**To:** design team
**Subject:** kick-off, tethered pipe inspection crawler with a camera that can be raised

Sewer and water crews need to see the inside of buried pipes without sending people in. We will build them a small crawler that drives in on a tether, looks at the wall and sends back video. We expect to make 200 a year.

**Access**
- It enters pipes from 250 mm bore.
- Ready to drive, with its tether connected straight, it is at most 1,050 mm long, so that it fits a manhole chamber.
- It weighs at most 25 kg.

**Work**
- In bores from 300 to 700 mm the operator can put the camera on the pipe's centreline without taking the crawler out.
- The camera sees the whole circumference and looks back to at least 120 degrees from straight ahead. The picture turns without limit.
- The lamps give at least 2,000 lm.
- It drives at 10 m/min or more on the level, both ways, and steers.
- It is rated for a pull of 580 N at the tether, both for its drive and for hauling a stuck crawler out backwards.
- An inspection lasts five hours, most of it spent looking, with the lamps dimmed.

**Environment**
- Sewage and grit, IP68 to 50 m of water, -5 to 40 °C.

**It must work with**
- Our reel and tether: 6.5 mm polyurethane cable with one twisted pair, which carries the data and 75 V at no more than 0.4 A.
- A tether that leaves the crawler anywhere between level and straight up, as it does at the foot of a manhole.
- Standard 512 Hz locators, so that crews can find it from the surface.

Reel and hand controller exist. Processes and suppliers are open. Please come back with a layout, the load cases behind it and an honest list of what falls short.

**Design reasoning**

**What the bore leaves**

In a 250 mm pipe, a tyre that meets the wall 57 mm from the middle puts the pipe's centre 114 mm above the tyre's lowest point and the roof at 239 mm. The centre lies at 141 mm in a 300 mm bore and at 347 mm in a 700 mm bore. The camera must cover that span, yet fold under 239 mm. The other load cases are 50 m of water, or 0.49 MPa, and the 580 N pull.

**Wheels on a sloping wall**

At 57 mm out the wall slopes by 27 degrees. A flat track would ride on its outer edge. Four skid-steered wheels, 116 mm across with rounded shoulders, meet it better. They stand 310 mm apart, 150 mm wide over all.

That leaves a hull 54 mm wide between the wheels. A motor behind each wheel loses, since two 47 mm motors back to back need 94 mm. So each side has one motor amidships, and seven gears in a greased keel tunnel take its torque to both axles.

The pull asks 580 x 0.058 / 2 = 16.8 N m a side. The 60 W gearmotor gives 5.5 N m, and 5.5 x 52 / 15 = 19.1 N m, which still leaves 17 at an assumed 89% efficiency. Free speed is 115 x 15 / 52 = 33 rpm, or 12 m/min. At the driver's limit of 5.9 N m the pinion's teeth carry 629 N. If one mesh takes it all, that bends them at about 180 MPa, which hardened 420 stainless bears easily. Their flanks press at about 1,080 MPa, near its limit, so their life is to be worked out. Each axle runs in two 6002 bearings. Its gear overhangs them and at the rated torque pushes with up to 17 / 0.0325 = 523 N, far more than the wheel's 49 N of weight. The inner bearing then carries 523 x 39 / 23 = 890 N, of the 2,850 N that it bears at rest.

A sealed motor shaft would let a worn axle seal drown the motor next. Instead, magnet rotors drive through a closed 316 barrier 1.4 mm thick. The coupling should slip near 7 N m, and at 6.6 when warm; that is an estimate to be tested.

**A camera that rises and stays level**

A single arm with the head fixed to its end would pitch camera and floodlight by about 25 degrees in a 700 mm pipe, or need a second powered, sealed joint. A parallelogram keeps them level by itself. Its arm is 260 mm long and lifts the camera's axis from 130 to 130 + 260 x sin 80° = 386 mm.

The arm pivots near the rear axle and folds forward over the hull, which makes the crawler 921 mm long. With the pivot over the front axle it would be 266 mm longer and miss the limit.

Holding about 4 kg at the arm's end takes 4 x 9.81 x 0.26 = 10 N m. The motor's 2 N m through a 26:1 worm at 40% efficiency gives 21. The bronze wheel is rated at 12. The lead angle of 4.8 degrees locks the worm while friction stays above 0.08, so there is no brake. Grease and shaking can bring it lower, so whether the arm needs one is to be tested. A disc-spring clutch slips near 26 N m and keeps the teeth from breaking. Their flanks then see 350 x √(26 / 12) = 515 MPa, where tin bronze bears 425, so the motor must be held to 12 N m. The cross shaft runs in two 6802 bearings.

Near full lift the clutch alone would let the camera press a roof, or a hand caught above it, with up to 26 / (0.26 x cos 80°) = 576 N, and the operator's care won't prevent that. So the main board is to read the arm's angle from the lift encoder and throttle the motor as the arm steepens, down to 26 x cos 80° = 4.5 N m at the cross shaft; that control isn't in the model yet. It should keep the force near the 26 / 0.26 = 100 N of a level arm. At full lift the camera's weight takes 10 x cos 80° = 1.7 N m of it, which leaves 2.8 for the seals. Before release the force, which varies with the worm's friction, is to be measured, and whether the lift still overcomes its seals' drag at depth is to be tested.

**Turning without winding a wire**

The head turns on a hollow neck with a slip ring in its bore, so pan is endless. A second slip ring in a hollow trunnion carries the wires across the tilt, which turns 140 degrees each way.

- **Pan:** the motor gives 0.35 x 40 / 17 = 0.82 N m before losses, rated 0.7. A 2 kg head 10 mm off balance needs 0.2; the rest is for the lip seal. Two 6805 bearings carry it, and at 50 m the water presses the head onto the rear one with 0.49 x π/4 x 30² = 350 N, a small part of its rating.
- **Tilt:** 0.35 x 27 / 17 = 0.56 N m, rated 0.4. A 0.7 kg pod 10 mm off balance needs 0.07; the rest is for the O-rings. Two 6701 bearings carry it.

Seal drag at depth has to be measured on both.

**Thirty watts on the pair**

The reel gives 75 x 0.4 = 30 W, but the two drives alone can take 2 x 4.6 x 19.2 = 177 W. Running straight from the tether therefore loses, and the tether charges a battery. Two 9.6 V, 6 Ah packs in series, one in each flank, hold 115 Wh, which is five hours at a mean of 23 W.

The tail swings from level to upright. Under 580 N each of its two pivot screws takes 290 N, 4.6 mm from the thread, and its 6.7 mm neck bends at 290 x 4.6 / 29.5 = 45 MPa before tightening, against a yield of 205. In the plug, resin bonds to 40 mm of the tether's jacket at 580 / (π x 6.5 x 40) = 0.7 MPa.

A 4 mm cable runs from hull to carrier in a free loop through a slot in the arm, potted into a fitting at each end. By estimate it bends on 23 mm or more, where 20 is usual. A 3.3 mm cable crosses the tail hinge.

**Metal for 50 metres**

Hull, covers and most housings are 6061-T6, milled or turned, and mostly anodised. At 200 a year this needs no casting tools, and the seal faces would have to be milled anyway. It asks for pocket corners that a cutter can reach and for openings that face the tool. The widest thin skins in aluminium are two 2 mm discs, 56 mm across, in each side cover. Taken as free at its rim, one sees 1.24 x 0.49 x (28/2)² = 119 MPa, against a yield of 276.

Axles, neck, links, tail knuckle and tether collar are 316, turned or milled. Drive gears are hobbed and hardened. The head's gears are brass, except the one on the tilt shaft, which is 316. Tyres are cured onto their hubs. Skid and cable guide are milled acetal.

The main bought parts are motors, bearings, pressure lip seals, the worm wheel, slip rings, battery packs, zoom camera, modem and a 512 Hz sonde.

**Building and opening it**

1. Gears go between the walls of the belly plate, which closes the tunnel. Four axle cartridges then slide through the axle gears.
2. Couplings, motors and batteries enter from the flanks, and boards from above. Tail and side covers follow.
3. The lift is built on the lid and screwed down with it. Arm, carrier, links, camera head, floodlight, wheels and tether plug come last.

Four screwed ports let each sealed room be pressure tested. Wheels come off with eight screws each, and the camera head with two clamps and a plug under the floodlight.

**Check against the brief**

- **250 mm bore:** met by the rigid parts. The floodlight stands 208 mm high, under a roof at 239. The cable loop's height, about 220, is an estimate to be measured.
- **Length and mass:** met, 921 mm of 1,050 and about 20 kg of 25.
- **Centreline, 300 to 700 mm:** the range is met. It needs 141 to 347 mm, and the lift covers 130 to 386. Rising at 50 m with the motor throttled is to be tested, and the force on a roof or a hand is to be measured before release.
- **View:** the range is met, with endless pan and 140 degrees of tilt each way. Turning against the seals' drag at 50 m is to be tested.
- **Light:** 1,500 + 900 = 2,400 lm at the LEDs, but 2,000 is likely missed. The floodlight's slot lets out about three quarters, and windows pass 92%: (1,500 x 0.75 + 900) x 0.92 = 1,860 lm. The slot must be wider or the LEDs stronger. What leaves the windows is to be tested.
- **Speed and steering:** 12 m/min running free, a fifth over the target. Speed under the tether's drag and steering in small bores are to be tested.
- **Pull, driving:** the drive's torque isn't shown. 2 x 17 / 0.058 = 586 N passes by 1% on a guessed efficiency, so the losses in gears and axle seals are to be measured at depth. The pull itself is missed: at a friction of 0.7, 20 kg grips with only 137 N. More grip means more mass than the limit allows: 580 N would take 580 / (0.7 x 9.81) = 84 kg. Question to the buyer, to be answered before release: is a driving pull of 137 N, and less on slime, enough, if 580 N stays the rating for hauling out?
- **Pull, hauling out:** stresses are low; the potted joint is to be tested.
- **Five hours:** met at a mean of 23 W. The packs alone only just cover that; the tether's charge, 1 A x 19.2 V = 19 W, is the reserve. Full lamps or steady driving shorten it, and cold is to be tested. Below 0 °C the cells mustn't be charged, which removes the reserve, so they need a heater or more capacity.
- **IP68 at 50 m, -5 to 40 °C:** to be tested, with sewage and grit on the seals. The floodlight's LEDs are estimated at 98 °C in 40 °C air.
- **Reel and tether:** the cable, the supply and the swing from level to upright are met. The modem with its charger is no known stock part and may become our own board.
- **Locator:** to be tested, since the sonde lies under 6 mm of aluminium.
- **200 a year:** the processes suit it; not costed.

Weak spots that stay open:

- The cable loop stands about 40 mm above the arm and could snag. It needs a guard.
- The camera head has no sealed quick connector. Whether crews must swap heads on site is a question to the buyer; if so, it needs one.
- When the camera looks straight ahead, its nose stands 52 - 41 = 11 mm in front of the fork's tips and meets an obstacle first. The tips must reach past it.
- The modem's lead bends on 5.6 mm, where 8 is usual, but lies still. Its route must be widened.
- Motor and slip ring ratings are those of their class until parts are chosen.

design.py (build123d, millimetres) builds the pieces and their assembly, and ends with product, the parts list, where each made piece names the folder of its shop programs. Its other words: bodies: what moves as one, the first standing still; joins: how the copies of a body hold; joints: a tree, each at 0 in the pose drawn; stops: copies that meet at the end of a range; loops: pins that close a linkage; couples: gears, screws, belts and cables; rolls: how it runs on the floor; order: each copy with the way it comes from, and how far; show: about six seconds of the product at work; along: threaded on before the wire is fixed; yearly: how many are made in a year; spec: the ratings, loads, sizes and flows of such a product; drives: what moves each axis; tools: tool points with their payload; harnesses: wires and cables with their ends, holds and runs, cut to length; tolerances: datums, sizes and fits that matter, by piece. Part 1 of 4:

FILE: design.py
"""Tethered pipe inspection crawler: four skid-steered wheels, parallelogram lift, pan and tilt camera."""
import math
from collections import namedtuple

from build123d import *


UP, DOWN, AHEAD, ASTERN = (0, 0, 1), (0, 0, -1), (-1, 0, 0), (1, 0, 0)
LEFT, RIGHT = SIDES = (-1, 1)
Turned = namedtuple("Turned", "outside inside")  # rows of (diameter, z) or (diameter, z, chamfer), z rising
Gear = namedtuple("Gear", "module teeth shift backlash", defaults=(0, 0.1))  # backlash: what comes off each tooth
Cord = namedtuple("Cord", "d width depth")  # O-ring cord and its groove

# Standards: ISO 261 pitches, ISO 273 clearance holes, ISO 4762, 7380 and 10642 heads, ISO 15 bearings
PITCH = {2: 0.4, 2.5: 0.45, 3: 0.5, 4: 0.7, 5: 0.8}
CLEARANCE = {2: 2.4, 2.5: 2.9, 3: 3.4, 4: 4.5, 5: 5.5}
CAP_HEAD = {2: (3.8, 1.5), 2.5: (4.5, 2), 3: (5.5, 2.5), 4: (7, 3)}  # diameter, key
BUTTON_HEAD = {2.5: (4.7, 1.4), 3: (5.7, 1.65), 4: (7.6, 2.2)}  # diameter, height
SMALL_KEY = {2: 1.3, 2.5: 1.5, 3: 2, 4: 2.5, 5: 3}
SUNK_HEAD = 2.24
B6002, B6802, B6805, B6701, B708 = (15, 32, 9), (15, 24, 5), (25, 37, 7), (12, 18, 4), (8, 22, 7)
HK0808, AXK1528, THRUST_RACE = (8, 12, 8), (15, 28, 4), 1  # ISO 3245 needle cup; ISO 3031 thrust cage between two races
SEAT_FIT, K5 = 0.01, 0.005  # bearing bores under size, journals over
THICK_CORD, THIN_CORD, FINE_CORD, SEAL_LAND = Cord(2, 2.7, 1.5), Cord(1.5, 2.1, 1.15), Cord(1, 1.4, 0.75), 1
PRESSURE_ANGLE, HEX_PLAY, END_PLAY, BOARD = 20, 0.05, 0.1, 1.6
EDGE_BREAK = 0.3  # square edges are broken on the mill, or in the tumbler on smaller pieces; they are drawn sharp


def centres(a, b):
    return a.module * ((a.teeth + b.teeth) / 2 + a.shift + b.shift)


def tip_d(gear):
    return round(gear.module * (gear.teeth + 2 + 2 * gear.shift), 2)


LIFT_ANGLE, LIFT_MOST, TILT_MOST, TAIL_DROOP = 11, 80, 140, 2

# Wheels
AXLE_X, AXLE_Z, WHEEL_Y = 155, 58, 30
HUB_D, HUB_WEB, HUB_WIDTH, BOLT_CIRCLE, WHEEL_BOLTS = 72, 36, 45, 38, 8
HUB = Turned([(HUB_D, 0, 0.5), (HUB_D, 42), (62, HUB_WIDTH)], [(60, 0, 1), (60, HUB_WEB), (20, HUB_WEB, 0.5), (20, 40)])
TYRE_SHOULDER = [(AXLE_Z, 17), (55.5, 27), (49, 35)]  # radius, z: an arc that suits the pipe's wall
RIB_ROOT = [(55, 17), (53.5, 25), (50, 32)]
TYRE_WIDTH, RIBS, RIB_GAP = 41, 36, 3.5
AXLES = [(end * AXLE_X, side) for side in SIDES for end in (-1, 1)]

# Hull
SPINE, WAIST, DECK = 27, 58, 41  # half widths
KEEL_Z, SHOULDER_Z, DECK_Z, NOSE_Z = 20, 101, 118, 106
HULL_END, NOSE_X, NOSE_TOP_X, DECK_FRONT, WAIST_X, ARCH_R = 200, -205, -195, -174, 106, 64
TUNNEL, TUNNEL_TOP = (390, 25, 8.2), 92.5  # gear tunnel
TUNNEL_ROOF, TUNNEL_STEP_Z = (380, 22, 8.2), 88  # narrower over the gears, which leaves a wall beside the screws of modem and sonde
CHANNEL_Z, CHANNEL_X, CHANNEL_WIDTH, BOARD_BAY, POCKET_R = 96, (-164, 190), 34, (192, 58), 6.5
BAY, BAY_Y = (162, 64, 10), 30  # motor and battery bay
CRADLE, CRADLE_X, CRADLE_Y = (76, 57, POCKET_R), 42, 16.5
WELL_X, WELL_LENGTH, WELL_Y, WELL_Z = -6, 16, 17, 68  # wire well from bay to board
PLUG_SPOTS = [(-74, side * 47, 112) for side in SIDES]
PLUG_VENT, PORT_RING, PORT_TAP = (2.5, 31), (6, -1.75), 11.2
VENT_RISER, VENT_RISER_Y = (4.5, 7), 25.5  # joins each vent to the floor of the board bay
LIFTING_POINTS = [(-112, 111), (112, 111)]
BRIDGE, BRIDGE_X, BRIDGE_BAR = (18, 48, 7), -184.5, (6, 5)
BRIDGE_EYE, NOSE_GROOVE = (22, 12), 6  # half of the eye is sunk into the nose
BRIDGE_SCREWS = [(-181.5, side * 17.5) for side in SIDES]

# Side covers, lid, gear carrier
COVER_X, COVER_Y, COVER_SLOPE, COVER_FOOT, COVER_ROUND = 90, 75, 14.5, 8.5, 6
COVER_ROOM, COVER_FLOOR = (160, 57, POCKET_R), 70.5
COVER_CUP, CUP_FLOOR = 56, 73  # one cup takes the end of the drive motor, the other the battery's pad
NOTCH_X, NOTCH_Y, NOTCH_Z, COVER_SEAT = 47, 61, 93, 67
CORNER_SCREWS = [(x, z) for x in (-85.5, 85.5) for z in (27.5, 88.5)]
NOTCH_SCREWS = [(x, 97) for x in (-56, 56)]
LID_Z, LID_TAIL_Z, BASE_REAR = 124, 121, 160
LID_SCREWS = [(x, side * y) for x, y in [(-167, 22), (-125, 23.5), (-92, 36.5), (-46, 36.5), (0, 36.5)] for side in SIDES] + [(40, -36.5)]
STERN_SCREWS = [(x, side * 23.5) for x in (168, 194) for side in SIDES]
LID_WINDOW, LID_WINDOW_AT = (56, 20, POCKET_R), (48, -5)
BELLY, SPIGOT = 4, 2  # the belly plate lies flush in the keel
BELLY_Z = KEEL_Z + BELLY
GEAR_WALLS, GEAR_WALL_TOP, GEAR_SLOT, GEAR_SLOT_Z = (340, 24), 68, (356, 18, 8.5), 23.4
GREASE_PORT_X, GREASE_BOSS = 186, (12, 9)
BELLY_SCREWS = [(x, side * 21) for x in (-184, -128, -82, -12, 88, 128, 184) for side in SIDES]

# Wheel drives
# 5.5 N m at the motor x 52 / 15 gives the rated 17 N m a side down to an efficiency of 89%
AXLE_GEAR, LARGE_IDLER, IDLER, PINION = Gear(1.25, 52, -0.3), Gear(1.25, 52), Gear(1.25, 43), Gear(1.25, 15, 0.3)
LARGE_IDLER_X = -AXLE_X + centres(AXLE_GEAR, LARGE_IDLER)
PINION_X = LARGE_IDLER_X + centres(LARGE_IDLER, PINION)
IDLER_X = [PINION_X + centres(PINION, IDLER) + k * centres(IDLER, IDLER) for k in range(3)]
GEAR_Y, GEAR_HUB, GEAR_FACE, GEAR_PIN, AXLE_HEX, ROTOR_HEX = 0.1, (24, 8.8), (0.4, 8.4), 8, 12, 14
IDLER_HUB = 17  # clear of the wet rotor
AXLE_Y, ROTOR_Y, BARRIER_Y, DRY_ROTOR_Y, HOUSING_Y = 2.8, 9.1, 16.6, 25.5, 14
AXLE_SADDLE, PINION_SADDLE, PINION_PIN = 20.4, 57, 35


def gear_rim(gear, hub=GEAR_HUB[0]):
    """Rows of a wheel whose hub stands proud of its teeth on both faces."""
    length, (start, end) = GEAR_HUB[1], GEAR_FACE
    return [(hub, 0), (hub, start), (tip_d(gear), start), (tip_d(gear), end), (hub, end), (hub, length)]


AXLE_GEAR_BLANK = Turned([*gear_rim(AXLE_GEAR), (19.9, GEAR_HUB[1]), (19.9, 11.9, 0.4)], [(11.8, 0), (11.8, 11.9, 1.3)])
LARGE_IDLER_BLANK = Turned(gear_rim(LARGE_IDLER), [(HK0808[1], 0, 0.3), (HK0808[1], GEAR_HUB[1], 0.3)])
IDLER_BLANK = Turned(gear_rim(IDLER, IDLER_HUB), LARGE_IDLER_BLANK.inside)
PINION_FACE, PINION_LENGTH, PINION_BUSH = 8.8, 12.4, (8.04, 10, 12)
PINION_BLANK = Turned([(tip_d(PINION), 0, 0.5), (tip_d(PINION), PINION_FACE), (15.8, PINION_FACE), (15.8, PINION_LENGTH, 0.4)],
                      [(PINION_BUSH[1], 0, 0.4), (PINION_BUSH[1], PINION_LENGTH, 0.4)])
# twelve poles on flat yokes, 2.4 apart, pull out at 7.1 N m, and at 6.6 when warm; a low boss centres each magnet
ROTOR_BACK, ROTOR_YOKE, MAGNET, PULLER_CIRCLE = 3.5, 3, (28.4, 55, 4), 42
ROTOR = Turned([(MAGNET[1], 0, 0.3), (MAGNET[1], ROTOR_YOKE), (28.3, ROTOR_YOKE), (28.3, ROTOR_BACK)], [(13.8, 0, 0.6), (13.8, ROTOR_BACK)])
# each rotor bears on the barrier through a needle thrust bearing, so the magnets' pull of 470 N cancels across its wall and loads no shaft
BARRIER_BORE, ROTOR_ROOM, BARRIER_WALL, BARRIER_BOSS, PIN_SOCKET = 62, 57, 1.4, (14.95, 3.7), (8.02, 5)
BARRIER_LENGTH = BAY_Y - BARRIER_Y
BARRIER = Turned([(BARRIER_BOSS[0], -BARRIER_BOSS[1], 0.4), (BARRIER_BOSS[0], 0), (61.96, 0, 0.5), (61.96, 4), (59.7, 4), (59.7, 6.1), (61.96, 6.1), (61.96, BARRIER_LENGTH)],
                 [(ROTOR_ROOM, BARRIER_WALL + BARRIER_BOSS[1]), (ROTOR_ROOM, BARRIER_LENGTH, 0.3)])
DRIVE_MOTOR, MOTOR_FLANGE, MOTOR_HOLES, MOTOR_PILOT = (55, 47), (60, 4), 49, 4.3  # the gearhead's nose stands in the barrier's cup
MOTOR_SCREWS = [(PINION_X + a * MOTOR_HOLES / 2, AXLE_Z + b * MOTOR_HOLES / 2) for a in SIDES for b in SIDES]
AXLE_BORE, HOUSING_CIRCLE, HOUSING_FLANGE, AXLE_FLANGE = 40, 49, 17, 63.2
AXLE_HOUSING = Turned([(39.96, 0, 0.5), (39.96, 7), (37, 7), (37, 9.7), (39.96, 9.7), (39.96, 13), (56, 13, 0.3), (56, HOUSING_FLANGE, 0.3), (40, HOUSING_FLANGE), (40, 43.5, 0.5)],
                      [(32 - SEAT_FIT, 0, 0.5), (32 - SEAT_FIT, 11), (28, 11), (28, 25), (32 - SEAT_FIT, 25), (32 - SEAT_FIT, 34.2, 0.3), (35, 34.2), (35, 42.4), (35.8, 43.5)])
# the seal's land has the lead-in cone of DIN 3760
AXLE = Turned([(13.5, -2.3, 1.2), (13.5, 9.4), (15 + K5, 9.4, 0.3), (15 + K5, 12.1), (14.3, 12.1), (14.3, 13.2), (15 + K5, 13.2), (15 + K5, 45.2), (17.7, 45.2), (20, 47.7), (20, 55.2),
               (50, 55.2, 0.5), (50, AXLE_FLANGE, 0.5), (19.95, AXLE_FLANGE), (19.95, 66.2, 0.5)], [])
AXLE_BEARING_Y, AXLE_SEAL_Y, AXLE_SEAL, CIRCLIP = (16, 39), 49.2, (20, 35, 6), (14.3, 19, 1)
SEAL_WASHER, GRIT_RING = (25, 35, 1), (20, 35, 2)  # the water presses the seal on a washer and a shoulder; greased felt keeps grit off its lip

# Electrics in the hull
BATTERY, PAD = (75, 56, 52), (54, 6)
MAIN_BOARD, BOARD_NOTCH, BOARD_NECK, SPACER = (184, 54), (-29, 19), 28, 3
BOARD_SCREWS = [(x, side * 22) for x in (-87, -56, 48, 87) for side in SIDES]
SOCKET_PEGS = [(-34, side * 19.5) for side in SIDES]
MODEM, MODEM_CASE, MODEM_X, SONDE, SONDE_X, EAR_Y = (80, 33, 12), 54, 144, (56, 33, 17), -131, 14.3
MODEM_SCREWS = [(MODEM_X + side * 33, side * EAR_Y) for side in SIDES]
SONDE_SCREWS = [(SONDE_X - 10, side * EAR_Y) for side in SIDES]
PROBE, PROBE_AT = (14, 10, 3), (-8, -BAY_Y, 33)

# Lift
PIVOT_X, PIVOT_Z, ARM_LENGTH, LINK_OFFSET = 111, 167, 260, (-49, -24)
LINK_X, LINK_Z = PIVOT_X + LINK_OFFSET[0], PIVOT_Z + LINK_OFFSET[1]
LIFT_HALF, CORE_HALF, ARM_HALF = 40, 34, 35
DRUM_R, CHEEK_R, HOOD_Z, HOOD_X, HOOD_LEFT, BASE_FRONT, HOOD_FLANGE = 26, 27, 160, 8, -21, 50, 131
TOWER, TOWER_RECESS = [(BASE_REAR, 160), (147, 176), (130, 176)], (14, 60, POCKET_R)
CREST, CREST_HALF = [(139, 176), (132, 193.5), (94, 193.5), (PIVOT_X - DRUM_R, 181)], 18
LINK_LUG = [(84, 138), (74, 153), (54, 153), (BASE_FRONT, 149)]
MOTOR_ROOM, MOTOR_ROOM_AT, MOTOR_ROOM_Z = (132, 38, POCKET_R), (82, 4), 154.5  # ends short of the bearing caps' O-rings
DRUM_BORE, CAP_BORE, CAP_MOUTH, CAP_Y = 44.6, 46, (47.2, 6.2), 17  # stepped, so that the O-ring passes the screw holes untouched
CAP_SCREW_R, CAP_SCREW_Z, CAP_SCREW_ANGLES, CAP_TURN, CAP_PULLER_CIRCLE = 25.8, 13.3, (162, 198), 38, 38
CAP_SCREW_TAP, CAP_PULLER_TAP = (2.5, 4.6), (3, 6)
BASE_SCREWS = [(15, 36.5)] + [(x, side * 36.5) for x in (56, 104, 146) for side in SIDES]
ACCESSORY_SCREWS, BUFFER_AT, LOOM_AT = [(153, 131), (153, 161)], (24, 17), (50, -3.5)
# the throated wheel meets the worm along a line: 350 MPa at 12 N m by DIN 3996, where tin bronze bears 425
WORM_WHEEL, WORM_D, WORM_Y, WHEEL_FACE, WHEEL_D = Gear(1.5, 26), 18, 9, 14, 44
WORM_Z = PIVOT_Z - (WORM_WHEEL.module * WORM_WHEEL.teeth + WORM_D) / 2
LEAD, LEAD_ANGLE = math.pi * WORM_WHEEL.module, math.degrees(math.atan(WORM_WHEEL.module / WORM_D))
POSTS, POST_WIDTH, BRACKET_BASE, WORM_X = [(80, 90), (129, 139)], 26, 4.5, 83
WORM_THREAD, WORM_ROOT, WORM_SET = (20, 36), 14.2, (0, 7, 11.5)
WORM_CREST = WORM_D + 2 * WORM_WHEEL.module
WORM = Turned([(8 + K5, 0, 0.3), (8 + K5, 7), (10.8, 7), (10.8, 7.5), (14, 7.5), (14, WORM_THREAD[0]), *[(WORM_CREST, z, 1) for z in WORM_THREAD], (14, WORM_THREAD[1]),
               (14, 48.5), (10.8, 48.5), (10.8, 49), (8 + K5, 49), (8 + K5, 55.8, 0.3)], [(5, 0, 0.3), (5, 14.5)])
WHEEL_RECESS = (32.4, 11.5)
WORM_WHEEL_BLANK = Turned([(WHEEL_D, 0), (WHEEL_D, 3), (tip_d(WORM_WHEEL), 5), (tip_d(WORM_WHEEL), 9), (WHEEL_D, 11), (WHEEL_D, WHEEL_FACE)],
                          [(20, 0, 0.5), (20, WHEEL_RECESS[1], 0.5), WHEEL_RECESS, (WHEEL_RECESS[0], WHEEL_FACE)])
BRACKET_SCREWS = [(x, y) for x in (95, 124) for y in (0.5, WORM_Y)] + [(PIVOT_X, 0.5)]  # all within the lid's O-ring
POST_SCREWS = [(WORM_Y + a * 10.5, WORM_Z + b * 10.5) for a in SIDES for b in SIDES]
LIFT_MOTOR, KEEPER = (24, 60), 2.5
SHAFT_END, HUB_Y, LIFT_HEX, SHAFT_TAP = ARM_HALF, 30, 13, (5, 8.2)
LIFT_SHAFT = Turned([(14.8, -SHAFT_END, 0.3), (14.8, -29.8), (15 + K5, -29.4), (15 + K5, -CAP_Y), (17.5, -CAP_Y), (17.5, -9), (20, -9, 0.6), (20, -2), (18.5, -2), (18.5, 0),
                     (19.96, 0), (19.96, 13.5), (32, 13.5), (32, 16.4), (17.5, 16.4), (17.5, CAP_Y), (15 + K5, CAP_Y), (15 + K5, 29.4), (14.8, 29.8), (14.8, SHAFT_END, 0.3)], [])
BEARING_CAP = Turned([(45.97, 0, 2), (45.97, 7.4), (43.7, 7.4), (43.7, 9.5), (45.97, 9.5), (45.97, 11), (47.15, 11, 0.3), (47.15, 17)],
                     [(24 + SEAT_FIT, 0, 0.3), (24 + SEAT_FIT, 5.1), (19, 5.1), (19, 6.5), (25, 6.5), (25, 12.5, 0.5), (29, 12.5), (29, 17, 0.3)])
LIFT_HUB = Turned([(28, 0, 0.3), (28, ARM_HALF - HUB_Y, 0.3)], [(12.8, 0), (12.8, ARM_HALF - HUB_Y)])
SHAFT_SEAL, SHAFT_SEAL_Y, HUB_CIRCLE = (15, 25, 6), 23.5, 22
CLUTCH_WASHER, DISC_SPRING, LOCKNUT, RING_MAGNET, MAGNET_Y = (20.1, 40, 2), (20.4, 40, 2.85), (20, 30, 5), (17.6, 30, 4), -14
SENSOR, SENSOR_SCREWS = (20, 10, 26), [(PIVOT_X + side * 6, LID_Z + BRACKET_BASE / 2) for side in SIDES]
LOOM_D, VIDEO_D = 4, 1.6
PENETRATOR = Turned([(12, -10, 0.6), (12, -1.6), (10.7, -1.6), (10.7, 0), (19, 0), (19, 4, 0.6)], [(6.5, -10, 0.4), (6.5, 4, 1.5)])
PENETRATOR_HEX, PENETRATOR_NUT, PENETRATOR_HOLE = 17, (15, 3), 12.3
POTTING, BONDED_SEAL, BONDED_RING = (LOOM_D, 6.46, 11), (12.7, 18, 1.5), 1.3

# Arm and links, about their rear pivots
ARM_R, ARM_FRONT, HUMP = 12, -250, [(-57, 12), (-42, CHEEK_R), (-13, CHEEK_R)]
ARM_BELLY, ARM_BLEND, ARM_NOTCH = [(-24, -CHEEK_R), (-35, -ARM_R)], 3, (7, 5)
ARM_SKIN, ARM_ROOM, SLOT_X, SLOT_WIDTH = 8, (-48, 52), (-171, -53), 13
SIDE_SCREWS = [(-245, 5), (-151, 5), (-58, 5), (-25, 19)]
GUIDE_SCREWS = [(x, side * 17) for x in (-227, -131, -64) for side in SIDES]
GUIDE_X, GUIDE_WIDTH, GUIDE_DEPTH, GUIDE_BRIDGE = (-233, -54), 44, 11.6, (-190, -180)
GUIDE_SLOTS, LOOM_RELIEF = (21, 27), (44, 13, 2)
TIE_X, TIE_Y, TIE_SLOT, TIE_PASSAGE = sum(GUIDE_BRIDGE) / 2, 4, (5, 3.2), 6
CREST_NOTCH = [(26, CHEEK_R), (35, 22)]  # reach and height of the steps that swing over the drum's crest
LINK_Y, LINK_THICK, LINK_R, LINK_EYE_R, LINK_SWELL = 41, 6, 9.5, 14, 72
BAR_X, BAR, BAR_SCREWS = -229, (8, 14), (-3.5, 3.5)
PIVOT_SHOULDER, PIVOT_SEAT, PIVOT_KEY = 5.1, 13, 5
PIVOT_D, BUSH_D, PIVOT_M, PIVOT_THREAD, PIVOT_TAP = 10, 12, 8, 6.8, 7.8  # M8 x 1
PIVOT_SCREW = Turned([(PIVOT_M, -PIVOT_THREAD, 0.6), (PIVOT_M, -1.6), (6.7, -1.6), (6.7, 0), (9.96, 0), (9.96, PIVOT_SHOULDER), (12.6, PIVOT_SHOULDER), (12.6, 7, 0.4)],
                     [(4.9, 3), (4.9, 7)])

# Carrier and floodlight, about the arm's front pivot
CARRIER_FRONT, CARRIER_REAR, CARRIER_TOP, CARRIER_FOOT, CARRIER_CORNER = -62, -13, 11, -78, 18
# the back of the foot is bevelled, and clears the front tyres and the hull's nose when the lift is folded
CARRIER_BACK = [(CARRIER_REAR, -11), (-32, -13), (-32, -35), (-53, -48), (-53, -64), (-56, CARRIER_FOOT)]
LOOM_SEAT = -17  # the penetrator sits deep between the lugs, which gives the loom room to bend at full lift
LUG_R, LUG_GAP, CAMERA_Z = 9, 46, -37
JUNCTION, JUNCTION_X, JUNCTION_Z, DROP_X = (33, 20, 4.5), -39.5, -8, -50.5
WIRE_BORE, WIRE_BORE_RISE, HEAD_PORT_Z = (13, 12), 2.5, -25
FACE_SCREWS = [(side * y, z) for y, z in [(35, 5), (26, 5), (31, -15)] for side in SIDES]
FLOOD_TOP, FLOOD_Z, FLOOD_R, FLOOD_SLOPE = 41, 26, 12, [(-41, 41), (CARRIER_REAR, 26)]
FLOOD_BEZEL, FLOOD_EYE, FLOOD_EYE_Y, FLOOD_PANE = (78, 29, 2), (29, 15), 16, 4
FLOOD_ROOM, FLOOD_BOARD, FLOOD_DUCT, FLOOD_DUCT_X = (59, 14, 5), (58, 13), (18, 12, 26), -41
BEZEL_SCREWS = [(y, z) for y in (-26, -9, 9, 26) for z in (-11.3, 11.3)] + [(side * 35, 0) for side in SIDES]
FLOOD_SCREWS, FLOOD_SEAT = [(-35, side * 19) for side in SIDES], 30
MOUNT, MOUNT_TONGUE, MOUNT_SPIGOT, MOUNT_BORE, NECK_CIRCLE = (54, 52, 22), (40, 60, 5), 20, 15, 39
MOUNT_RING = 23  # bore of the O-rings on both faces of the mount
CLAMP, CLAMP_SCREW = (44, 15, 13), (16.5, 35.5)
CLAMP_HEEL = (2.5, 0.3)

# Camera head: z runs ahead from the mount, y is up, x is to the robot's left
PAN_GEAR, HEAD_PINION, TILT_GEAR = Gear(0.8, 40), Gear(0.8, 17, backlash=0.04), Gear(0.8, 27, backlash=0.02)
PAN_GEAR_Z, PAN_NUT_Z, NECK_END, NECK_HEX, PAN_BEARING_Z, PAN_SEAL, PAN_SEAL_Z = 43, 48, 53, 21, (22, 36), (30, 42, 6), 15.5
# the seal's land has the lead-in cone of DIN 3760
NECK = Turned([(19.95, -2, 0.4), (19.95, 0), (50, 0, 0.5), (50, 14, 1), (30, 14), (30, 19.2), (27.3, 22), (25 + K5, 22), (25 + K5, 42.8, 0.3), (23.6, 42.8), (23.6, 47, 0.3),
               (18.6, 47), (18.6, 48.6), (20, 48.6), (20, NECK_END, 0.6)], [(12.6, -2, 1), (12.6, NECK_END, 0.3)])
# between the inner rings, so that the locknut doesn't load the balls
PAN_SPACER = Turned([(28.5, 0), (28.5, 7)], [(25.1, 0, 0.3), (25.1, 7, 0.3)])
BARREL_REAR, CONE_END, CONE_SPIGOT = 38, 54, 77  # stepped, so that the O-ring passes the screw holes untouched
CONE = Turned([(56, 15, 0.5), (82, BARREL_REAR), (76.94, BARREL_REAR), (76.94, 47.4), (75.94, 47.9), (75.94, 49.5), (73.7, 49.5), (73.7, 51.6),
               (75.94, 51.6), (75.94, CONE_END, 0.6)],
              [(42, 15, 0.5), (42, 21.5), (37 - SEAT_FIT, 21.5, 0.3), (37 - SEAT_FIT, 29), (33.5, 29), (33.5, 36), (37 - SEAT_FIT, 36), (37 - SEAT_FIT, PAN_GEAR_Z, 0.3),
               (62, PAN_GEAR_Z), (62, CONE_END, 0.3)])
CONE_CIRCLE, CONE_SEAT = 58, (4.5, 21)
TILT_Z, FORK_R, FORK_GAP, FORK_FLAT, FORK_ROOT, CHEEK_REAR = 171, 41, 29, 36, 113, 60
FORK_END, TIP_SEAT, TIP_SCREWS = 198, 203, [(32.7, side * 12) for side in SIDES]
BARREL = Turned([(84, BARREL_REAR, 0.5), (84, 50), (88, CHEEK_REAR), (88, FORK_END)],
                [(CONE_SPIGOT, BARREL_REAR, 0.8), (CONE_SPIGOT, 47.6), (76, 49), (76, 58)])
BROW, CHIN_Y, CHIN_Z = [(44, 90), (21, FORK_ROOT)], -34.5, 92
BARREL_ROOM, BARREL_FLOOR = (2 * FORK_GAP, 63, 13), 98
PAN_POCKET, PAN_POCKET_Y, PAN_POCKET_FLOOR = (18, 27, 8.5), -18, 111.4  # for the pan motor's encoder and leads
BARREL_FLUTE, FLUTE_CIRCLE = (4.4, 58), 87.4
BARREL_SCREW_Z, BARREL_SCREW_R, BARREL_SCREW_ANGLES = 45, 41.8, [22.5 + 45 * k for k in range(8)]  # radial, behind the O-ring
CHEEK_CROWN, CHEEK_WIDTH, CHEEK_SEAT = 45, 50, 38
CHEEK_ROOM, CHEEK_ROOM_Z, CHEEK_ROOM_DEPTH = (114, 25), 126.5, 4.7
LEAD_ROOM, LEAD_ROOM_Z, LEAD_ROOM_DEPTH = (32, 10), 160, 7  # over the tilt slip ring
CHEEK_SCREWS = [(side * 21, z) for z in (66, 128, 190) for side in SIDES]
SKID, SKID_SCREWS = (40, 27), [(side * 13, 104) for side in SIDES]
TILT_PITCH = TILT_GEAR.module * TILT_GEAR.teeth
TILT_IDLER_Z = [TILT_Z - k * TILT_PITCH for k in (1, 2, 3)]
TILT_MOTOR_Z = TILT_IDLER_Z[-1] - TILT_GEAR.module * (TILT_GEAR.teeth + HEAD_PINION.teeth) / 2
PAN_MOTOR_Y = -PAN_GEAR.module * (PAN_GEAR.teeth + HEAD_PINION.teeth) / 2
HEAD_FACE, TILT_GEAR_X, TILT_PIN, HEAD_MOTOR, HEAD_MOTOR_HOLES, HEAD_MOTOR_BOSS = 4, 36.4, 4, (16, 55), 11, 6
TILT_PIN_SEAT, TILT_PIN_PILOT = (3.98, 4), (3.8, 4.7)  # reamed under size, a press fit for the idlers' ISO 2338 m6 pins
PAN_GEAR_BLANK = Turned([(28, 0), (28, 1), (33.6, 1), (33.6, 5)], [(20.5, 0), (20.5, 5)])
HEAD_PINION_BLANK = Turned([(15.2, 0), (15.2, HEAD_FACE)], [])
PINION_BORE = 3.04
TILT_IDLER_BLANK = Turned([(23.2, 0), (23.2, HEAD_FACE)], [(4.02, 0, 0.3), (4.02, HEAD_FACE, 0.3)])
TRUNNION_X, TILT_BEARING_X = 20, 32.2
CHEEK_WINDOW = (26.5, 17)  # lets the tilt motor in and the pod's leads out
TRUNNION_SEAT, TRUNNION_BORE = (11, 5.5), 10  # in the pod
FORK_BORE, FORK_GLAND, RING_RELIEF = 12.2, (14.65, 29.7, 31.4), (15, 0.15)  # a closed gland that squeezes the turning O-ring by 10%
TRUNNION_STEM = [(9.96, 0, 0.3), (9.96, 0.9), (8.5, 0.9), (8.5, 2.3), (9.96, 2.3), (9.96, 3.2), (10.98, 3.2, 0.3), (10.98, 8.5), (11.96, 8.5, 0.3), (11.96, 11.9),
                 (12 + K5, 12.2), (12 + K5, 16.2), (13.5, 16.2)]
GEAR_SHAFT = Turned([*TRUNNION_STEM, (13.5, 16.4), (23.2, 16.4), (23.2, 20.4)], [])
TRUNNION = Turned([*TRUNNION_STEM, (13.5, 17), (16, 17), (16, 17.7)], [(6.6, 0, 0.5), (6.6, 17.7, 0.3)])  # a puller hooks under its rim
DOG, DOG_X, DOG_SCREW, DOG_TAP = (2, 0.7), 25.8, (3, 6), 13  # a dog-point set screw keys each trunnion to the pod
DOG_SPOT, DOG_SPOT_Y = 5, 30  # spot face under the pod, on which the set screw's hole starts
PLATE, PLATE_SPIGOT, PLATE_RECESS, PLATE_CIRCLE, HEAD_SPACER = (74, 2), (61.92, 3), 33, 68, 4
HEAD_BOARD, HEAD_BOARD_SCREWS = (55, 60, 12), [(-19, -21), (19, -21), (0, 25)]
# each slip ring is bonded by its body only; a slot with play takes its rotor along by two flats
SLIP_RING, SLIP_ROTOR, SLOT_PLAY = (12.5, 20), (6, 4.5, 3), 0.4  # the rotor's diameter, flats and length
TILT_RING, TILT_ROTOR, TILT_RING_X = (6.5, 16), (3.5, 2.4, 1.9), 37
RING_FORK, RING_FORK_Y, RING_FORK_STEP, RING_FORK_SCREWS = (19, 20, 2.9), -6.2, (-9.4, 1.9), [(side * 6.5, -12.8) for side in SIDES]

# Camera pod, about the tilt axis
POD_HALF, POD_CORNER, POD_CROWN, POD_EDGE = 28.5, 30.5, 36, 3
POD_BACK, POD_REAR, POD_FRONT, POD_PLATE, POD_NOSE = -46, -38, 36, 41, 52
STOP_R, STOP_GROOVE = 20, (5, 3)
POD_ROOM, POD_SEAL = (40, 52, 11), (44, 52, 11)
POD_SCREWS = [(a * 24, b * 27) for a in SIDES for b in SIDES]
NOSE_D, LAMP_ROOM, LAMP_FLOOR, PANE_SINK = (56, 53), 45, 45, 0.3
LENS_PANE, LENS_HOLE, LAMP_PANE, LAMP_HOLE, LAMP_CIRCLE = (26, 3), 23, (9.4, 1.5), 7.8, 37
LASER_PANE, LASER_HOLE, LASER_CIRCLE, LASER = (7, 1.5), 5.2, 39, (5, 5)
LAMP_ANGLES, LASER_ANGLES = range(0, 360, 60), (90, 270)
REFLECTOR = Turned([(7.76, 0.2, 0.2), (7.76, 5.2)], [(5.2, 0.2), (5.2, 0.8), (6.3, 2.6), (7.2, 5.2)])
LAMP_BOARD = (24, 44.6)
ZOOM_BOX, ZOOM_REAR, ZOOM_LENS = (32, 40, 26), -35, [(28, 30), (22, 47)]
CAMERA_BRACKET, BRACKET_SHEET = (28, 26, 34), 1.5
CAMERA_SCREWS, CAP_SCREWS = [(side * 9, -18) for side in SIDES], [(side * 8, 5) for side in SIDES]

# Tail: z of the turned pieces runs astern from the knuckle's face
HINGE_X, HINGE_Z, LUG_HALF, TAIL_LUG_R, KNUCKLE_R, LUG_SLOT = 260, 54, 11, 16, 17, (6.5, 252)
TAIL_CABLE_Z, LUG_GROOVE_Z = 42, 53  # the cable sweeps up to the knuckle from a groove under the lug
TAIL_FACE, TAIL_TOP, TAIL_KNEE, TAIL_HEEL, TAIL_FOOT, LUG_BOTTOM = 229, 205, 66, 34, 215, 30
TAIL_DUCT, TAIL_DUCT_Z, TAIL_PORT = (16, 72, 6), 73, (8, 103)
TAIL_SCREWS = [(side * 20, z, seat) for z, seat in [(108, 204), (62, 222), (34, 222)] for side in SIDES]
TAIL_CABLE_D, POTTING_WELL = 3.3, (8.5, 15)
WIRE_SEAL, KNUCKLE_MOUTH = (TAIL_CABLE_D, 4.96, 14), 10
KNUCKLE_END, PLATE_LAP, PLATE_SCREW_X, PLATE_SCREWS = 48, 14, 24, (-10, 0, 10)
KNUCKLE = Turned([(40, 0, 0.5), (40, 15), (24, 29), (24, 34), (21.5, 34), (21.5, 37), (24, 37), (24, KNUCKLE_END, 1)],
                 [(7.5, 0, 1), (5, KNUCKLE_MOUTH), (5, 24), (13, 24), (13, 28), (16, 28), (16, KNUCKLE_END, 0.5)])
COLLAR = Turned([(38, 34, 1.5), (38, 61, 1.5)], [(24, 34), (24, 48), (25, 48), (25, 52), (20.2, 52), (20.2, 61, 0.3)])
COLLAR_FLUTES, COLLAR_FLUTE, COLLAR_FLUTE_R = 12, 6.5, 21.5
# the plug's keyed nose enters the socket 5 before the collar meets the thread
SOCKET = Turned([(15.9, 28), (15.9, KNUCKLE_END)], [(10, 29), (10, KNUCKLE_END, 0.5)])
ANCHOR = [(10, 69), (10, 78), (14, 78), (14, 82)]  # the tether's aramid is bound round it
PLUG = Turned([(9.9, 29, 0.5), (9.9, KNUCKLE_END), (22, KNUCKLE_END), (22, 52), (19.9, 52), (19.9, ANCHOR[0][1]), *ANCHOR], [])
PLUG_KEY = (2.5, 6.2)  # width, reach from the axis
PLUG_BODY = Turned([(26, 61.5, 0.5), (26, 78), (29, 78, 0.5), (29, 104), (22, 104), (22, 122, 0.5)], [(20, 61.5, 0.5), (20, 100), (8, 100), (8, 122)])
BOOT_TIP, BOOT_BORE, TETHER_D, FILL_HOLE = 188, 6.1, 6.5, (5, 72.5)
# resin, poured through the fill hole, buries contacts and anchor and bonds to 40 of the jacket
PLUG_POTTING = Turned([(19.96, ANCHOR[0][1]), (19.96, 100), (7.96, 100), (7.96, 122)], [*[(d + 0.04, z) for d, z in ANCHOR], (TETHER_D, ANCHOR[-1][1]), (TETHER_D, 122)])
TETHER_LOOP = [(525, -90), (480, -180), (350, -275), (190, -300), (100, -285), (15, -205), (-30, -80), (-45, 160)]
BOOT = Turned([(29, 104), (33, 111), (33, 122), (29, 130), (16, 139), (9.5, BOOT_TIP)], [(22, 104), (22, 122), (BOOT_BORE, 128), (BOOT_BORE, BOOT_TIP)])


# Places and features that many pieces share

def on(at, out, turn=0):
    """The place at a point, with z along out."""
    out = Vector(out).normalized()
    across = Vector(UP).cross(out) if abs(out.X) > 0.99 else Vector(ASTERN) - out * out.X
    return Plane(at, across, out).location * Rot(0, 0, turn)


def abeam(x, y, z, side, turn=0):
    """The place y from the middle on one side, with z pointing outward."""
    return on((x, side * y, z), (0, side, 0), turn)


def both(points, y, turn=0):
    """Places at (x, z) on the left side, then on the right."""
    return [abeam(x, y, z, side, turn) for side in SIDES for x, z in points]


def at_axles(y, points=((0, 0),)):
    return [abeam(x, y, AXLE_Z, side) * Pos(u, v) for x, side in AXLES for u, v in points]


def round_about(circle, angles):
    return [(circle / 2 * math.cos(math.radians(a)), circle / 2 * math.sin(math.radians(a))) for a in angles]


def level(points, z, out=UP):
    return [on((x, y, z), out) for x, y in points]


def half_section(piece):
    """Half the section of a turned piece, with its chamfers."""
    inside = piece.inside[::-1]
    top, bottom = piece.outside[-1][1], piece.outside[0][1]
    if not inside:
        inside = [(0, top), (0, bottom)]
    elif inside[0][1] < top:
        inside = [(0, top), (0, inside[0][1]), *inside]
    elif inside[-1][1] > bottom:
        inside = [*inside, (0, inside[-1][1]), (0, bottom)]
    rows = piece.outside + inside
    corners, points = [Vector(row[0] / 2, 0, row[1]) for row in rows], []
    for k, row in enumerate(rows):
        neighbours = (corners[k - 1], corners[(k + 1) % len(rows)])
        points += [corners[k] + (n - corners[k]).normalized() * row[2] for n in neighbours] if len(row) > 2 else [corners[k]]
    return Face(Wire.make_polygon(points))


def flank(gear, r, tooth, hand):
    """The point at a radius on one flank of an involute tooth; tooth 0 lies on +x."""
    alpha, pitch_d = math.radians(PRESSURE_ANGLE), gear.module * gear.teeth
    roll = math.acos(min(1, base_r(gear) / r))
    thickness = gear.module * (math.pi / 2 + 2 * gear.shift * math.tan(alpha)) - gear.backlash
    angle = 2 * math.pi * tooth / gear.teeth + hand * (thickness / pitch_d + math.tan(alpha) - alpha - math.tan(roll) + roll)
    return r * math.cos(angle), r * math.sin(angle)


def base_r(gear):
    return gear.module * gear.teeth / 2 * math.cos(math.radians(PRESSURE_ANGLE))


def tooth_gap(gear, k, tip, clearance=0):
    """Both flanks and the root between teeth k and k + 1."""
    root = tip_d(gear) / 2 - 2.25 * gear.module
    foot = max(base_r(gear), root + clearance)
    edges = [Edge.make_line(flank(gear, root, k, 1), flank(gear, root, k + 1, -1))]
    for side in ((k, 1), (k + 1, -1)):
        edges.append(Edge.make_three_point_arc(*[flank(gear, r, *side) for r in (foot, (foot + tip) / 2, tip)]))
        if root < foot:
            edges.append(Edge.make_line(flank(gear, root, *side), flank(gear, foot, *side)))
    return edges


def teeth(gear):
    """The outline of a spur gear."""
    tip, edges = tip_d(gear) / 2, []
    for k in range(gear.teeth):
        edges += [Edge.make_line(flank(gear, tip, k, -1), flank(gear, tip, k, 1)), *tooth_gap(gear, k, tip)]
    return Face(Wire(edges))


def drill(places, d, depth):
    with Locations(*places):
        Cylinder(d / 2, depth, align=(Align.CENTER, Align.CENTER, Align.MAX), mode=Mode.SUBTRACT)


def tap(places, size, depth, pitch=None):
    """Blind threads, drilled two pitches deeper."""
    pitch = pitch or PITCH[size]
    drill(places, size, depth)
    drill(places, size - pitch, depth + 2 * pitch)


def sink(places, small, large):
    with Locations(*places):
        Cone(small / 2, large / 2, (large - small) / 2, align=(Align.CENTER, Align.CENTER, Align.MAX), mode=Mode.SUBTRACT)


def countersink(places, size, depth):
    drill(places, CLEARANCE[size], depth)
    sink(places, CLEARANCE[size], SUNK_HEAD * size)


def seat(places, d, depth, lead_in=0.5):
    """Bores with a lead-in."""
    drill(places, d, depth)
    sink(places, d, d + 2 * lead_in)


def rod(d, start, end, mode=Mode.ADD):
    with Locations((0, 0, (start + end) / 2)):
        Cylinder(d / 2, end - start, mode=mode)


def block(xs, ys, zs, mode=Mode.ADD):
    with Locations(tuple(sum(span) / 2 for span in (xs, ys, zs))):
        Box(*[abs(span[1] - span[0]) for span in (xs, ys, zs)], mode=mode)


def hexagon(flats):
    with BuildSketch(mode=Mode.PRIVATE) as sketch:
        RegularPolygon(flats / 2, 6, major_radius=False)
    return sketch.face()


def rounded(length, width, radius):
    with BuildSketch(mode=Mode.PRIVATE) as sketch:
        RectangleRounded(length, width, radius)
    return sketch.face()


def stadium(length, width):
    with BuildSketch(mode=Mode.PRIVATE) as sketch:
        SlotOverall(length, width)
    return sketch.face()


def disc(d):
    return Face(Wire.make_circle(d / 2))


def d_shaft(d):
    """A motor shaft with its flat toward +y."""
    with BuildSketch(mode=Mode.PRIVATE) as sketch:
        Circle(d / 2)
        with Locations((0, d - 0.5)):
            Rectangle(d, d, mode=Mode.SUBTRACT)
    return sketch.face()


def pocket(place, outline, depth):
    extrude(place * outline, depth, dir=-Plane(place).z_dir, mode=Mode.SUBTRACT)


def mill_hexagon(flats, start, end):
    pocket(Pos(0, 0, end), disc(1.3 * flats) - hexagon(flats - HEX_PLAY), end - start)


def seal_line(opening, cord, across=0.5):
    return opening.outer_wire().offset_2d(SEAL_LAND + across * cord.width)


def seal_groove(place, opening, cord):
    pocket(place, Face(seal_line(opening, cord, 1), [seal_line(opening, cord, 0)]), cord.depth)


def channel_opening():
    with BuildSketch(mode=Mode.PRIVATE) as sketch:
        Rectangle(*BOARD_BAY)
        with Locations((sum(CHANNEL_X) / 2, 0)):
            Rectangle(CHANNEL_X[1] - CHANNEL_X[0], CHANNEL_WIDTH)
        fillet(sketch.vertices().filter_by(lambda v: abs(v.Y) > CHANNEL_WIDTH / 2 + 1 or abs(v.X) > WAIST_X), POCKET_R)
        fillet(sketch.vertices().filter_by(lambda v: abs(v.Y) < CHANNEL_WIDTH / 2 + 1 and abs(v.X) < WAIST_X), 5)
    return sketch.face()


def pod_section():
    with BuildSketch(mode=Mode.PRIVATE) as sketch:
        with BuildLine():
            for s in SIDES:
                ThreePointArc((s * POD_HALF, s * POD_CORNER), (0, s * POD_CROWN), (-s * POD_HALF, s * POD_CORNER))
                Line((s * POD_HALF, -POD_CORNER), (s * POD_HALF, POD_CORNER))
        make_face()
        fillet(sketch.vertices(), POD_EDGE)
    return sketch.face()


def fork_outline():
    """The fork from the side, rounded about the tilt axis."""
    with BuildSketch(Plane.YZ, mode=Mode.PRIVATE) as sketch:
        corner = (CHEEK_CROWN - 10, TILT_Z + math.sqrt(FORK_R ** 2 - (CHEEK_CROWN - 10) ** 2))
        with BuildLine():
            ThreePointArc(corner, (0, TILT_Z + FORK_R), (-corner[0], corner[1]))
            Polyline((-corner[0], corner[1]), (-CHEEK_CROWN, TILT_Z), (-CHEEK_CROWN, 0), (CHEEK_CROWN, 0), (CHEEK_CROWN, TILT_Z), corner)
        make_face()
    return sketch.sketch


def cheek(x, y, z, side, turn=0):
    """A place on the head's flank; its own y runs ahead."""
    return on((-side * x, y, z), (-side, 0, 0), turn)


def radial(radius, z, angles):
    return [on((x, y, z), (x, y, 0)) for x, y in round_about(2 * radius, angles)]


def barrel_screw_places(radius):
    return radial(radius, BARREL_SCREW_Z, BARREL_SCREW_ANGLES)


def cap_screw_places(radius):
    return [cap * at for cap in BEARING_CAPS for at in radial(radius, CAP_SCREW_Z, CAP_SCREW_ANGLES)]


def dog_places(radius):
    """Under each trunnion, in the pod."""
    return [on((-side * DOG_X, -radius, 0), (0, -1, 0)) for side in SIDES]


WHEEL_SCREWS = round_about(BOLT_CIRCLE, [(k + 0.5) * 360 / WHEEL_BOLTS for k in range(WHEEL_BOLTS)])
HOUSING_SCREWS = round_about(HOUSING_CIRCLE, range(45, 360, 90))
HUB_SCREWS = round_about(HUB_CIRCLE, range(0, 360, 90))
NECK_SCREWS = round_about(NECK_CIRCLE, range(45, 360, 90))
MOTOR_PLATE_SCREWS = round_about(PLATE_CIRCLE, range(45, 360, 90))
CONE_SCREWS = round_about(CONE_CIRCLE, range(30, 360, 60))
LAMPS, LASERS = round_about(LAMP_CIRCLE, LAMP_ANGLES), round_about(LASER_CIRCLE, LASER_ANGLES)
TEST_PLUGS = [on(at, (0, side, 1)) for at, side in zip(PLUG_SPOTS, SIDES)]
GREASE_PORT, HEAD_PORT = on((GREASE_PORT_X, 0, KEEL_Z), DOWN), on((CARRIER_BACK[1][0], 0, HEAD_PORT_Z), ASTERN)
BEARING_CAPS = [abeam(PIVOT_X, CAP_Y, PIVOT_Z, side, side * CAP_TURN) for side in SIDES]
DOG_HOLE = on((0, -TRUNNION_SEAT[0] / 2, DOG_X - TRUNNION_X), (0, -1, 0))
RING_FORK_SEAT = cheek(FORK_FLAT, 0, TILT_Z, LEFT)
FILL_PLACE = on((0, PLUG_BODY.outside[0][0] / 2, FILL_HOLE[1]), (0, 1, 0))
PULLER_HOLES = level(round_about(PULLER_CIRCLE, (90, 270)), 0, DOWN)
CAP_SCREW_HOLES = radial(BEARING_CAP.outside[-1][0] / 2, CAP_SCREW_Z, CAP_SCREW_ANGLES)
CAP_PULLER_HOLES = level(round_about(CAP_PULLER_CIRCLE, (90, 270)), BEARING_CAP.outside[-1][1])

# Hull

def make_hull():
    with BuildPart() as part:
        with BuildSketch(Plane.YZ):
            Polygon((-WAIST, KEEL_Z), (WAIST, KEEL_Z), (WAIST, SHOULDER_Z), (DECK, DECK_Z), (-DECK, DECK_Z), (-WAIST, SHOULDER_Z), align=None)
        extrude(amount=WAIST_X, both=True)
        drill([abeam(end * AXLE_X, WAIST, AXLE_Z, RIGHT) for end in SIDES], 2 * ARCH_R, 2 * WAIST)
        with BuildSketch(Plane.XZ):
            with BuildLine():
                Polyline((-HULL_END, KEEL_Z), (HULL_END, KEEL_Z), (HULL_END, DECK_Z), (DECK_FRONT, DECK_Z), (DECK_FRONT, NOSE_Z), (NOSE_TOP_X, NOSE_Z))
                ThreePointArc((NOSE_TOP_X, NOSE_Z), (NOSE_X, AXLE_Z), (-HULL_END, KEEL_Z))
            make_face()
        extrude(amount=SPINE, both=True)
        # greased gear tunnel along the keel
        block((NOSE_X, HULL_END), (-SPINE - 0.2, SPINE + 0.2), (0, BELLY_Z), Mode.SUBTRACT)
        keel, deck = on((0, 0, BELLY_Z), DOWN), on((0, 0, DECK_Z), UP)
        pocket(keel, rounded(*TUNNEL), TUNNEL_STEP_Z - BELLY_Z)
        pocket(keel, rounded(*TUNNEL_ROOF), TUNNEL_TOP - BELLY_Z)
        seal_groove(keel, rounded(*TUNNEL), THICK_CORD)
        # dry channel for the boards
        pocket(deck, channel_opening(), DECK_Z - CHANNEL_Z)
        seal_groove(deck, channel_opening(), THICK_CORD)
        # a dry bay on each side for drive motor and battery
        well_top, well_width = AXLE_Z + BAY[1] / 2, BOARD_BAY[1] / 2 - WELL_Y
        for side in SIDES:
            pocket(abeam(0, WAIST, AXLE_Z, side), rounded(*BAY), WAIST - BAY_Y)
            seal_groove(abeam(0, WAIST, AXLE_Z, side), rounded(*BAY), THICK_CORD)
            pocket(abeam(CRADLE_X, BAY_Y, AXLE_Z, side), rounded(*CRADLE), BAY_Y - CRADLE_Y)
            pocket(abeam(WELL_X, BAY_Y, (WELL_Z + well_top) / 2, side), rounded(WELL_LENGTH, well_top - WELL_Z, POCKET_R), BAY_Y - WELL_Y)
            pocket(Pos(WELL_X, side * (WELL_Y + well_width / 2), CHANNEL_Z), rounded(WELL_LENGTH, well_width, 4.5), CHANNEL_Z - well_top + POCKET_R)
        seat(both([(PINION_X, AXLE_Z)], BAY_Y), BARRIER_BORE, BAY_Y - BARRIER_Y, 0.8)
        drill(both([(PINION_X, AXLE_Z)], BARRIER_Y), ROTOR_ROOM, BARRIER_Y)
        seat(at_axles(SPINE), AXLE_BORE, SPINE, 0.8)
        tap(level(BELLY_SCREWS, BELLY_Z, DOWN) + level(LID_SCREWS, DECK_Z) + both(MOTOR_SCREWS, BAY_Y) + at_axles(SPINE, HOUSING_SCREWS), 3, 7)
        tap(both(CORNER_SCREWS, WAIST), 3, 8)
        tap(both(NOTCH_SCREWS, WAIST) + both(LIFTING_POINTS, SPINE) + level(STERN_SCREWS, DECK_Z), 3, 6)
        tap(level(BOARD_SCREWS, CHANNEL_Z), 3, 4.2)
        tap(level(MODEM_SCREWS + SONDE_SCREWS, CHANNEL_Z), 2.5, 5)
        tap(level(BRIDGE_SCREWS, NOSE_Z), 4, 10.2)
        pocket(Pos(NOSE_X, 0, NOSE_Z), rounded(2 * (DECK_FRONT - NOSE_X), BRIDGE_EYE[0], POCKET_R), NOSE_GROOVE)
        tap(TEST_PLUGS, 5, PORT_TAP)
        sink(TEST_PLUGS, 5, 5 * SUNK_HEAD)
        drill(TEST_PLUGS, *PLUG_VENT)
        drill(level([(at[0], side * VENT_RISER_Y) for at, side in zip(PLUG_SPOTS, SIDES)], CHANNEL_Z), *VENT_RISER)
        tap([on((HULL_END, y, z), ASTERN) for y, z, _ in TAIL_SCREWS], 4, 9.2)
        drill([on((HULL_END, 0, TAIL_PORT[1]), ASTERN)], TAIL_PORT[0], HULL_END - CHANNEL_X[1])
    return part.part


def make_side_cover():
    """Drawn as the right one; turned about z it is the left."""
    with BuildPart() as part:
        with BuildSketch(Plane.YZ) as section:
            knee = (COVER_Y, SHOULDER_Z - COVER_SLOPE)
            Polygon((WAIST, KEEL_Z), (COVER_Y - COVER_FOOT, KEEL_Z), (COVER_Y, KEEL_Z + COVER_FOOT), knee, (COVER_Y - COVER_SLOPE, SHOULDER_Z), (WAIST, SHOULDER_Z), align=None)
            fillet(section.vertices().group_by(Axis.X)[-1], COVER_ROUND)
        extrude(amount=COVER_X, both=True)
        extrude(abeam(0, WAIST, (KEEL_Z + SHOULDER_Z) / 2, RIGHT) * rounded(2 * COVER_X, SHOULDER_Z - KEEL_Z, 4), COVER_Y, mode=Mode.INTERSECT)
        pocket(on((0, WAIST, AXLE_Z), (0, -1, 0)), rounded(*COVER_ROOM), COVER_FLOOR - WAIST)
        for end in SIDES:
            drill([on((end * PINION_X, WAIST, AXLE_Z), (0, -1, 0))], COVER_CUP, CUP_FLOOR - WAIST)
            pocket(abeam(end * COVER_X, COVER_Y, SHOULDER_Z, RIGHT), rounded(2 * (COVER_X - NOTCH_X), 2 * (SHOULDER_Z - NOTCH_Z), 4.5), COVER_Y - NOTCH_Y)
        drill([abeam(x, COVER_Y, z, RIGHT) for x, z in CORNER_SCREWS + NOTCH_SCREWS], CLEARANCE[3], COVER_Y - WAIST)
        drill([abeam(x, COVER_Y, z, RIGHT) for x, z in CORNER_SCREWS], 6.5, COVER_Y - COVER_SEAT)
    return part.part


def make_lid():
    with BuildPart() as part:
        block((DECK_FRONT, BASE_REAR), (-DECK, DECK), (DECK_Z, LID_Z))
        fillet(part.edges().filter_by(Axis.Z).group_by(Axis.X)[0], 6)
        chamfer(part.edges().group_by(Axis.Z)[-1].filter_by(lambda e: e.center().X < BASE_REAR - 1), 0.8)
        block((BASE_REAR, HULL_END - 0.3), (-SPINE, SPINE), (DECK_Z, LID_TAIL_Z))
        pocket(Pos(*LID_WINDOW_AT, LID_Z), rounded(*LID_WINDOW), LID_Z - DECK_Z)
        seal_groove(Pos(*MOTOR_ROOM_AT, LID_Z), rounded(*MOTOR_ROOM), THIN_CORD)
        countersink(level(LID_SCREWS, LID_Z), 3, LID_Z - DECK_Z)
        countersink(level(BASE_SCREWS + BRACKET_SCREWS, DECK_Z, DOWN), 3, LID_Z - DECK_Z)
        drill(level(STERN_SCREWS, LID_TAIL_Z), CLEARANCE[3], LID_TAIL_Z - DECK_Z)
    return part.part


def make_gear_carrier():
    """Belly plate with two walls that hold both rows of gears between them and carry each pin at both ends"""
    wall = GEAR_WALLS[1] / 2
    with BuildPart() as part:
        extrude(Pos(0, 0, KEEL_Z) * rounded(2 * HULL_END - 0.4, 2 * SPINE, 4), BELLY)
        chamfer(part.edges().group_by(Axis.Z)[0], 1.5)
        extrude(Pos(0, 0, BELLY_Z) * rounded(TUNNEL[0] - 0.1, TUNNEL[1] - 0.1, TUNNEL[2] + 0.5), SPIGOT)
        extrude(Pos(GREASE_PORT_X, 0, KEEL_Z) * disc(GREASE_BOSS[0]), GREASE_BOSS[1])
        extrude(Pos(0, 0, BELLY_Z) * rounded(*GEAR_WALLS, 2), GEAR_WALL_TOP - BELLY_Z)
        chamfer(part.edges().group_by(Axis.Z)[-1], 1)
        pocket(Pos(0, 0, GEAR_WALL_TOP), rounded(*GEAR_SLOT), GEAR_WALL_TOP - GEAR_SLOT_Z)
        drill([abeam(x, wall, AXLE_Z, RIGHT) for x in (LARGE_IDLER_X, *IDLER_X)], GEAR_PIN - SEAT_FIT, 2 * wall)
        # the axle gears lie in these saddles until the axles come
        for x, d in ((-AXLE_X, AXLE_SADDLE), (PINION_X, PINION_SADDLE), (AXLE_X, AXLE_SADDLE)):
            pocket(abeam(x, wall, GEAR_WALL_TOP, RIGHT, 90), stadium(2 * (GEAR_WALL_TOP - AXLE_Z) + d, d), 2 * wall)
        countersink(level(BELLY_SCREWS, KEEL_Z, DOWN), 3, BELLY)
        drill([GREASE_PORT], 5, GREASE_BOSS[1])
        sink([GREASE_PORT], 5, 5 * SUNK_HEAD)
    return part.part


def make_lifting_bridge():
    """Two feet and a bar across their front: a hook or rope goes in under the bar and comes up behind it."""
    (length, width, foot), (bar, thick), clear = BRIDGE, BRIDGE_BAR, BRIDGE_EYE[1] - NOSE_GROOVE
    with BuildPart() as part:
        extrude(rounded(length, width, 4), clear + thick)
        block((bar - length / 2, length), (-width, width), (foot, width), Mode.SUBTRACT)
        chamfer(part.edges().group_by(Axis.Z)[-1], 1.2)
        block((-length, length), (-BRIDGE_EYE[0] / 2, BRIDGE_EYE[0] / 2), (0, clear), Mode.SUBTRACT)
        pocket(Pos(bar, 0, foot), rounded(length, BRIDGE_EYE[0], 3.5), foot)
        countersink(level([(x - BRIDGE_X, y) for x, y in BRIDGE_SCREWS], foot), 4, foot)
    return part.part


def make_battery_pad():
    return make_ring(0, *PAD)


def make_main_board():
    with BuildPart() as part:
        with BuildSketch() as outline:
            Rectangle(*MAIN_BOARD)
            with Locations(*[(sum(BOARD_NOTCH) / 2, side * MAIN_BOARD[1] / 2) for side in SIDES]):
                Rectangle(BOARD_NOTCH[1] - BOARD_NOTCH[0], MAIN_BOARD[1] - BOARD_NECK, mode=Mode.SUBTRACT)
            fillet(outline.vertices(), 2)
        extrude(amount=BOARD)
        drill(level(BOARD_SCREWS, BOARD), 3.2, BOARD)
        drill(level(SOCKET_PEGS, BOARD), 3, BOARD)
    return part.part


# Wheels and their drives

def make_turned(piece):
    with BuildPart() as part:
        revolve(half_section(piece), Axis.Z)
    return part.part


def make_wheel_hub():
    with BuildPart() as part:
        revolve(half_section(HUB), Axis.Z)
        countersink(level(WHEEL_SCREWS, HUB_WIDTH), 5, HUB_WIDTH - HUB_WEB)
    return part.part


def make_tyre():
    with BuildPart() as part:
        with BuildSketch(Plane.XZ):
            with BuildLine():
                Polyline(TYRE_SHOULDER[-1], (HUB_D / 2 + 1, TYRE_WIDTH), (HUB_D / 2, TYRE_WIDTH), (HUB_D / 2, 1), (AXLE_Z, 1), TYRE_SHOULDER[0])
                ThreePointArc(*TYRE_SHOULDER)
            make_face()
        revolve(axis=Axis.Z)
        with BuildSketch(Plane.XZ, mode=Mode.PRIVATE) as groove:
            with BuildLine():
                Polyline(RIB_ROOT[-1], (RIB_ROOT[-1][0], TYRE_WIDTH), (ARCH_R, TYRE_WIDTH), (ARCH_R, 0), (RIB_ROOT[0][0], 0), RIB_ROOT[0])
                ThreePointArc(*RIB_ROOT)
            make_face()
        cutter = extrude(groove.sketch, RIB_GAP / 2, both=True, mode=Mode.PRIVATE)
        with PolarLocations(0, RIBS, start_angle=180 / RIBS):
            add(cutter, mode=Mode.SUBTRACT)
    return part.part


def make_axle():
    with BuildPart() as part:
        revolve(half_section(AXLE), Axis.Z)
        mill_hexagon(AXLE_HEX, AXLE.outside[0][1], AXLE.outside[1][1])
        drill(level(WHEEL_SCREWS, AXLE_FLANGE), 5, 8)
        # a driver reaches the housing's screws through these notches
        for angle, (x, y) in zip(range(45, 360, 90), HOUSING_SCREWS):
            pocket(on((x, y, AXLE_FLANGE), UP, angle) * Pos(2, 0), stadium(11, 7), 8)
    return part.part


def make_axle_housing():
    """Seats for two 6002 bearings and a 20 x 35 x 6 lip seal."""
    with BuildPart() as part:
        revolve(half_section(AXLE_HOUSING), Axis.Z)
        drill(level(HOUSING_SCREWS, HOUSING_FLANGE), CLEARANCE[3], HOUSING_FLANGE)
    return part.part


def make_gear(blank, gear, bore=None):
    start, end = blank.outside[0][1], blank.outside[-1][1]
    with BuildPart() as part:
        revolve(half_section(blank), Axis.Z)
        extrude(Pos(0, 0, start) * teeth(gear), end - start, dir=UP, mode=Mode.INTERSECT)
        if bore:
            pocket(Pos(0, 0, end), bore, end - start)
    return part.part


def make_axle_gear():
    return make_gear(AXLE_GEAR_BLANK, AXLE_GEAR, hexagon(AXLE_HEX))


def make_large_idler_gear():
    return make_gear(LARGE_IDLER_BLANK, LARGE_IDLER)


def make_idler_gear():
    return make_gear(IDLER_BLANK, IDLER)
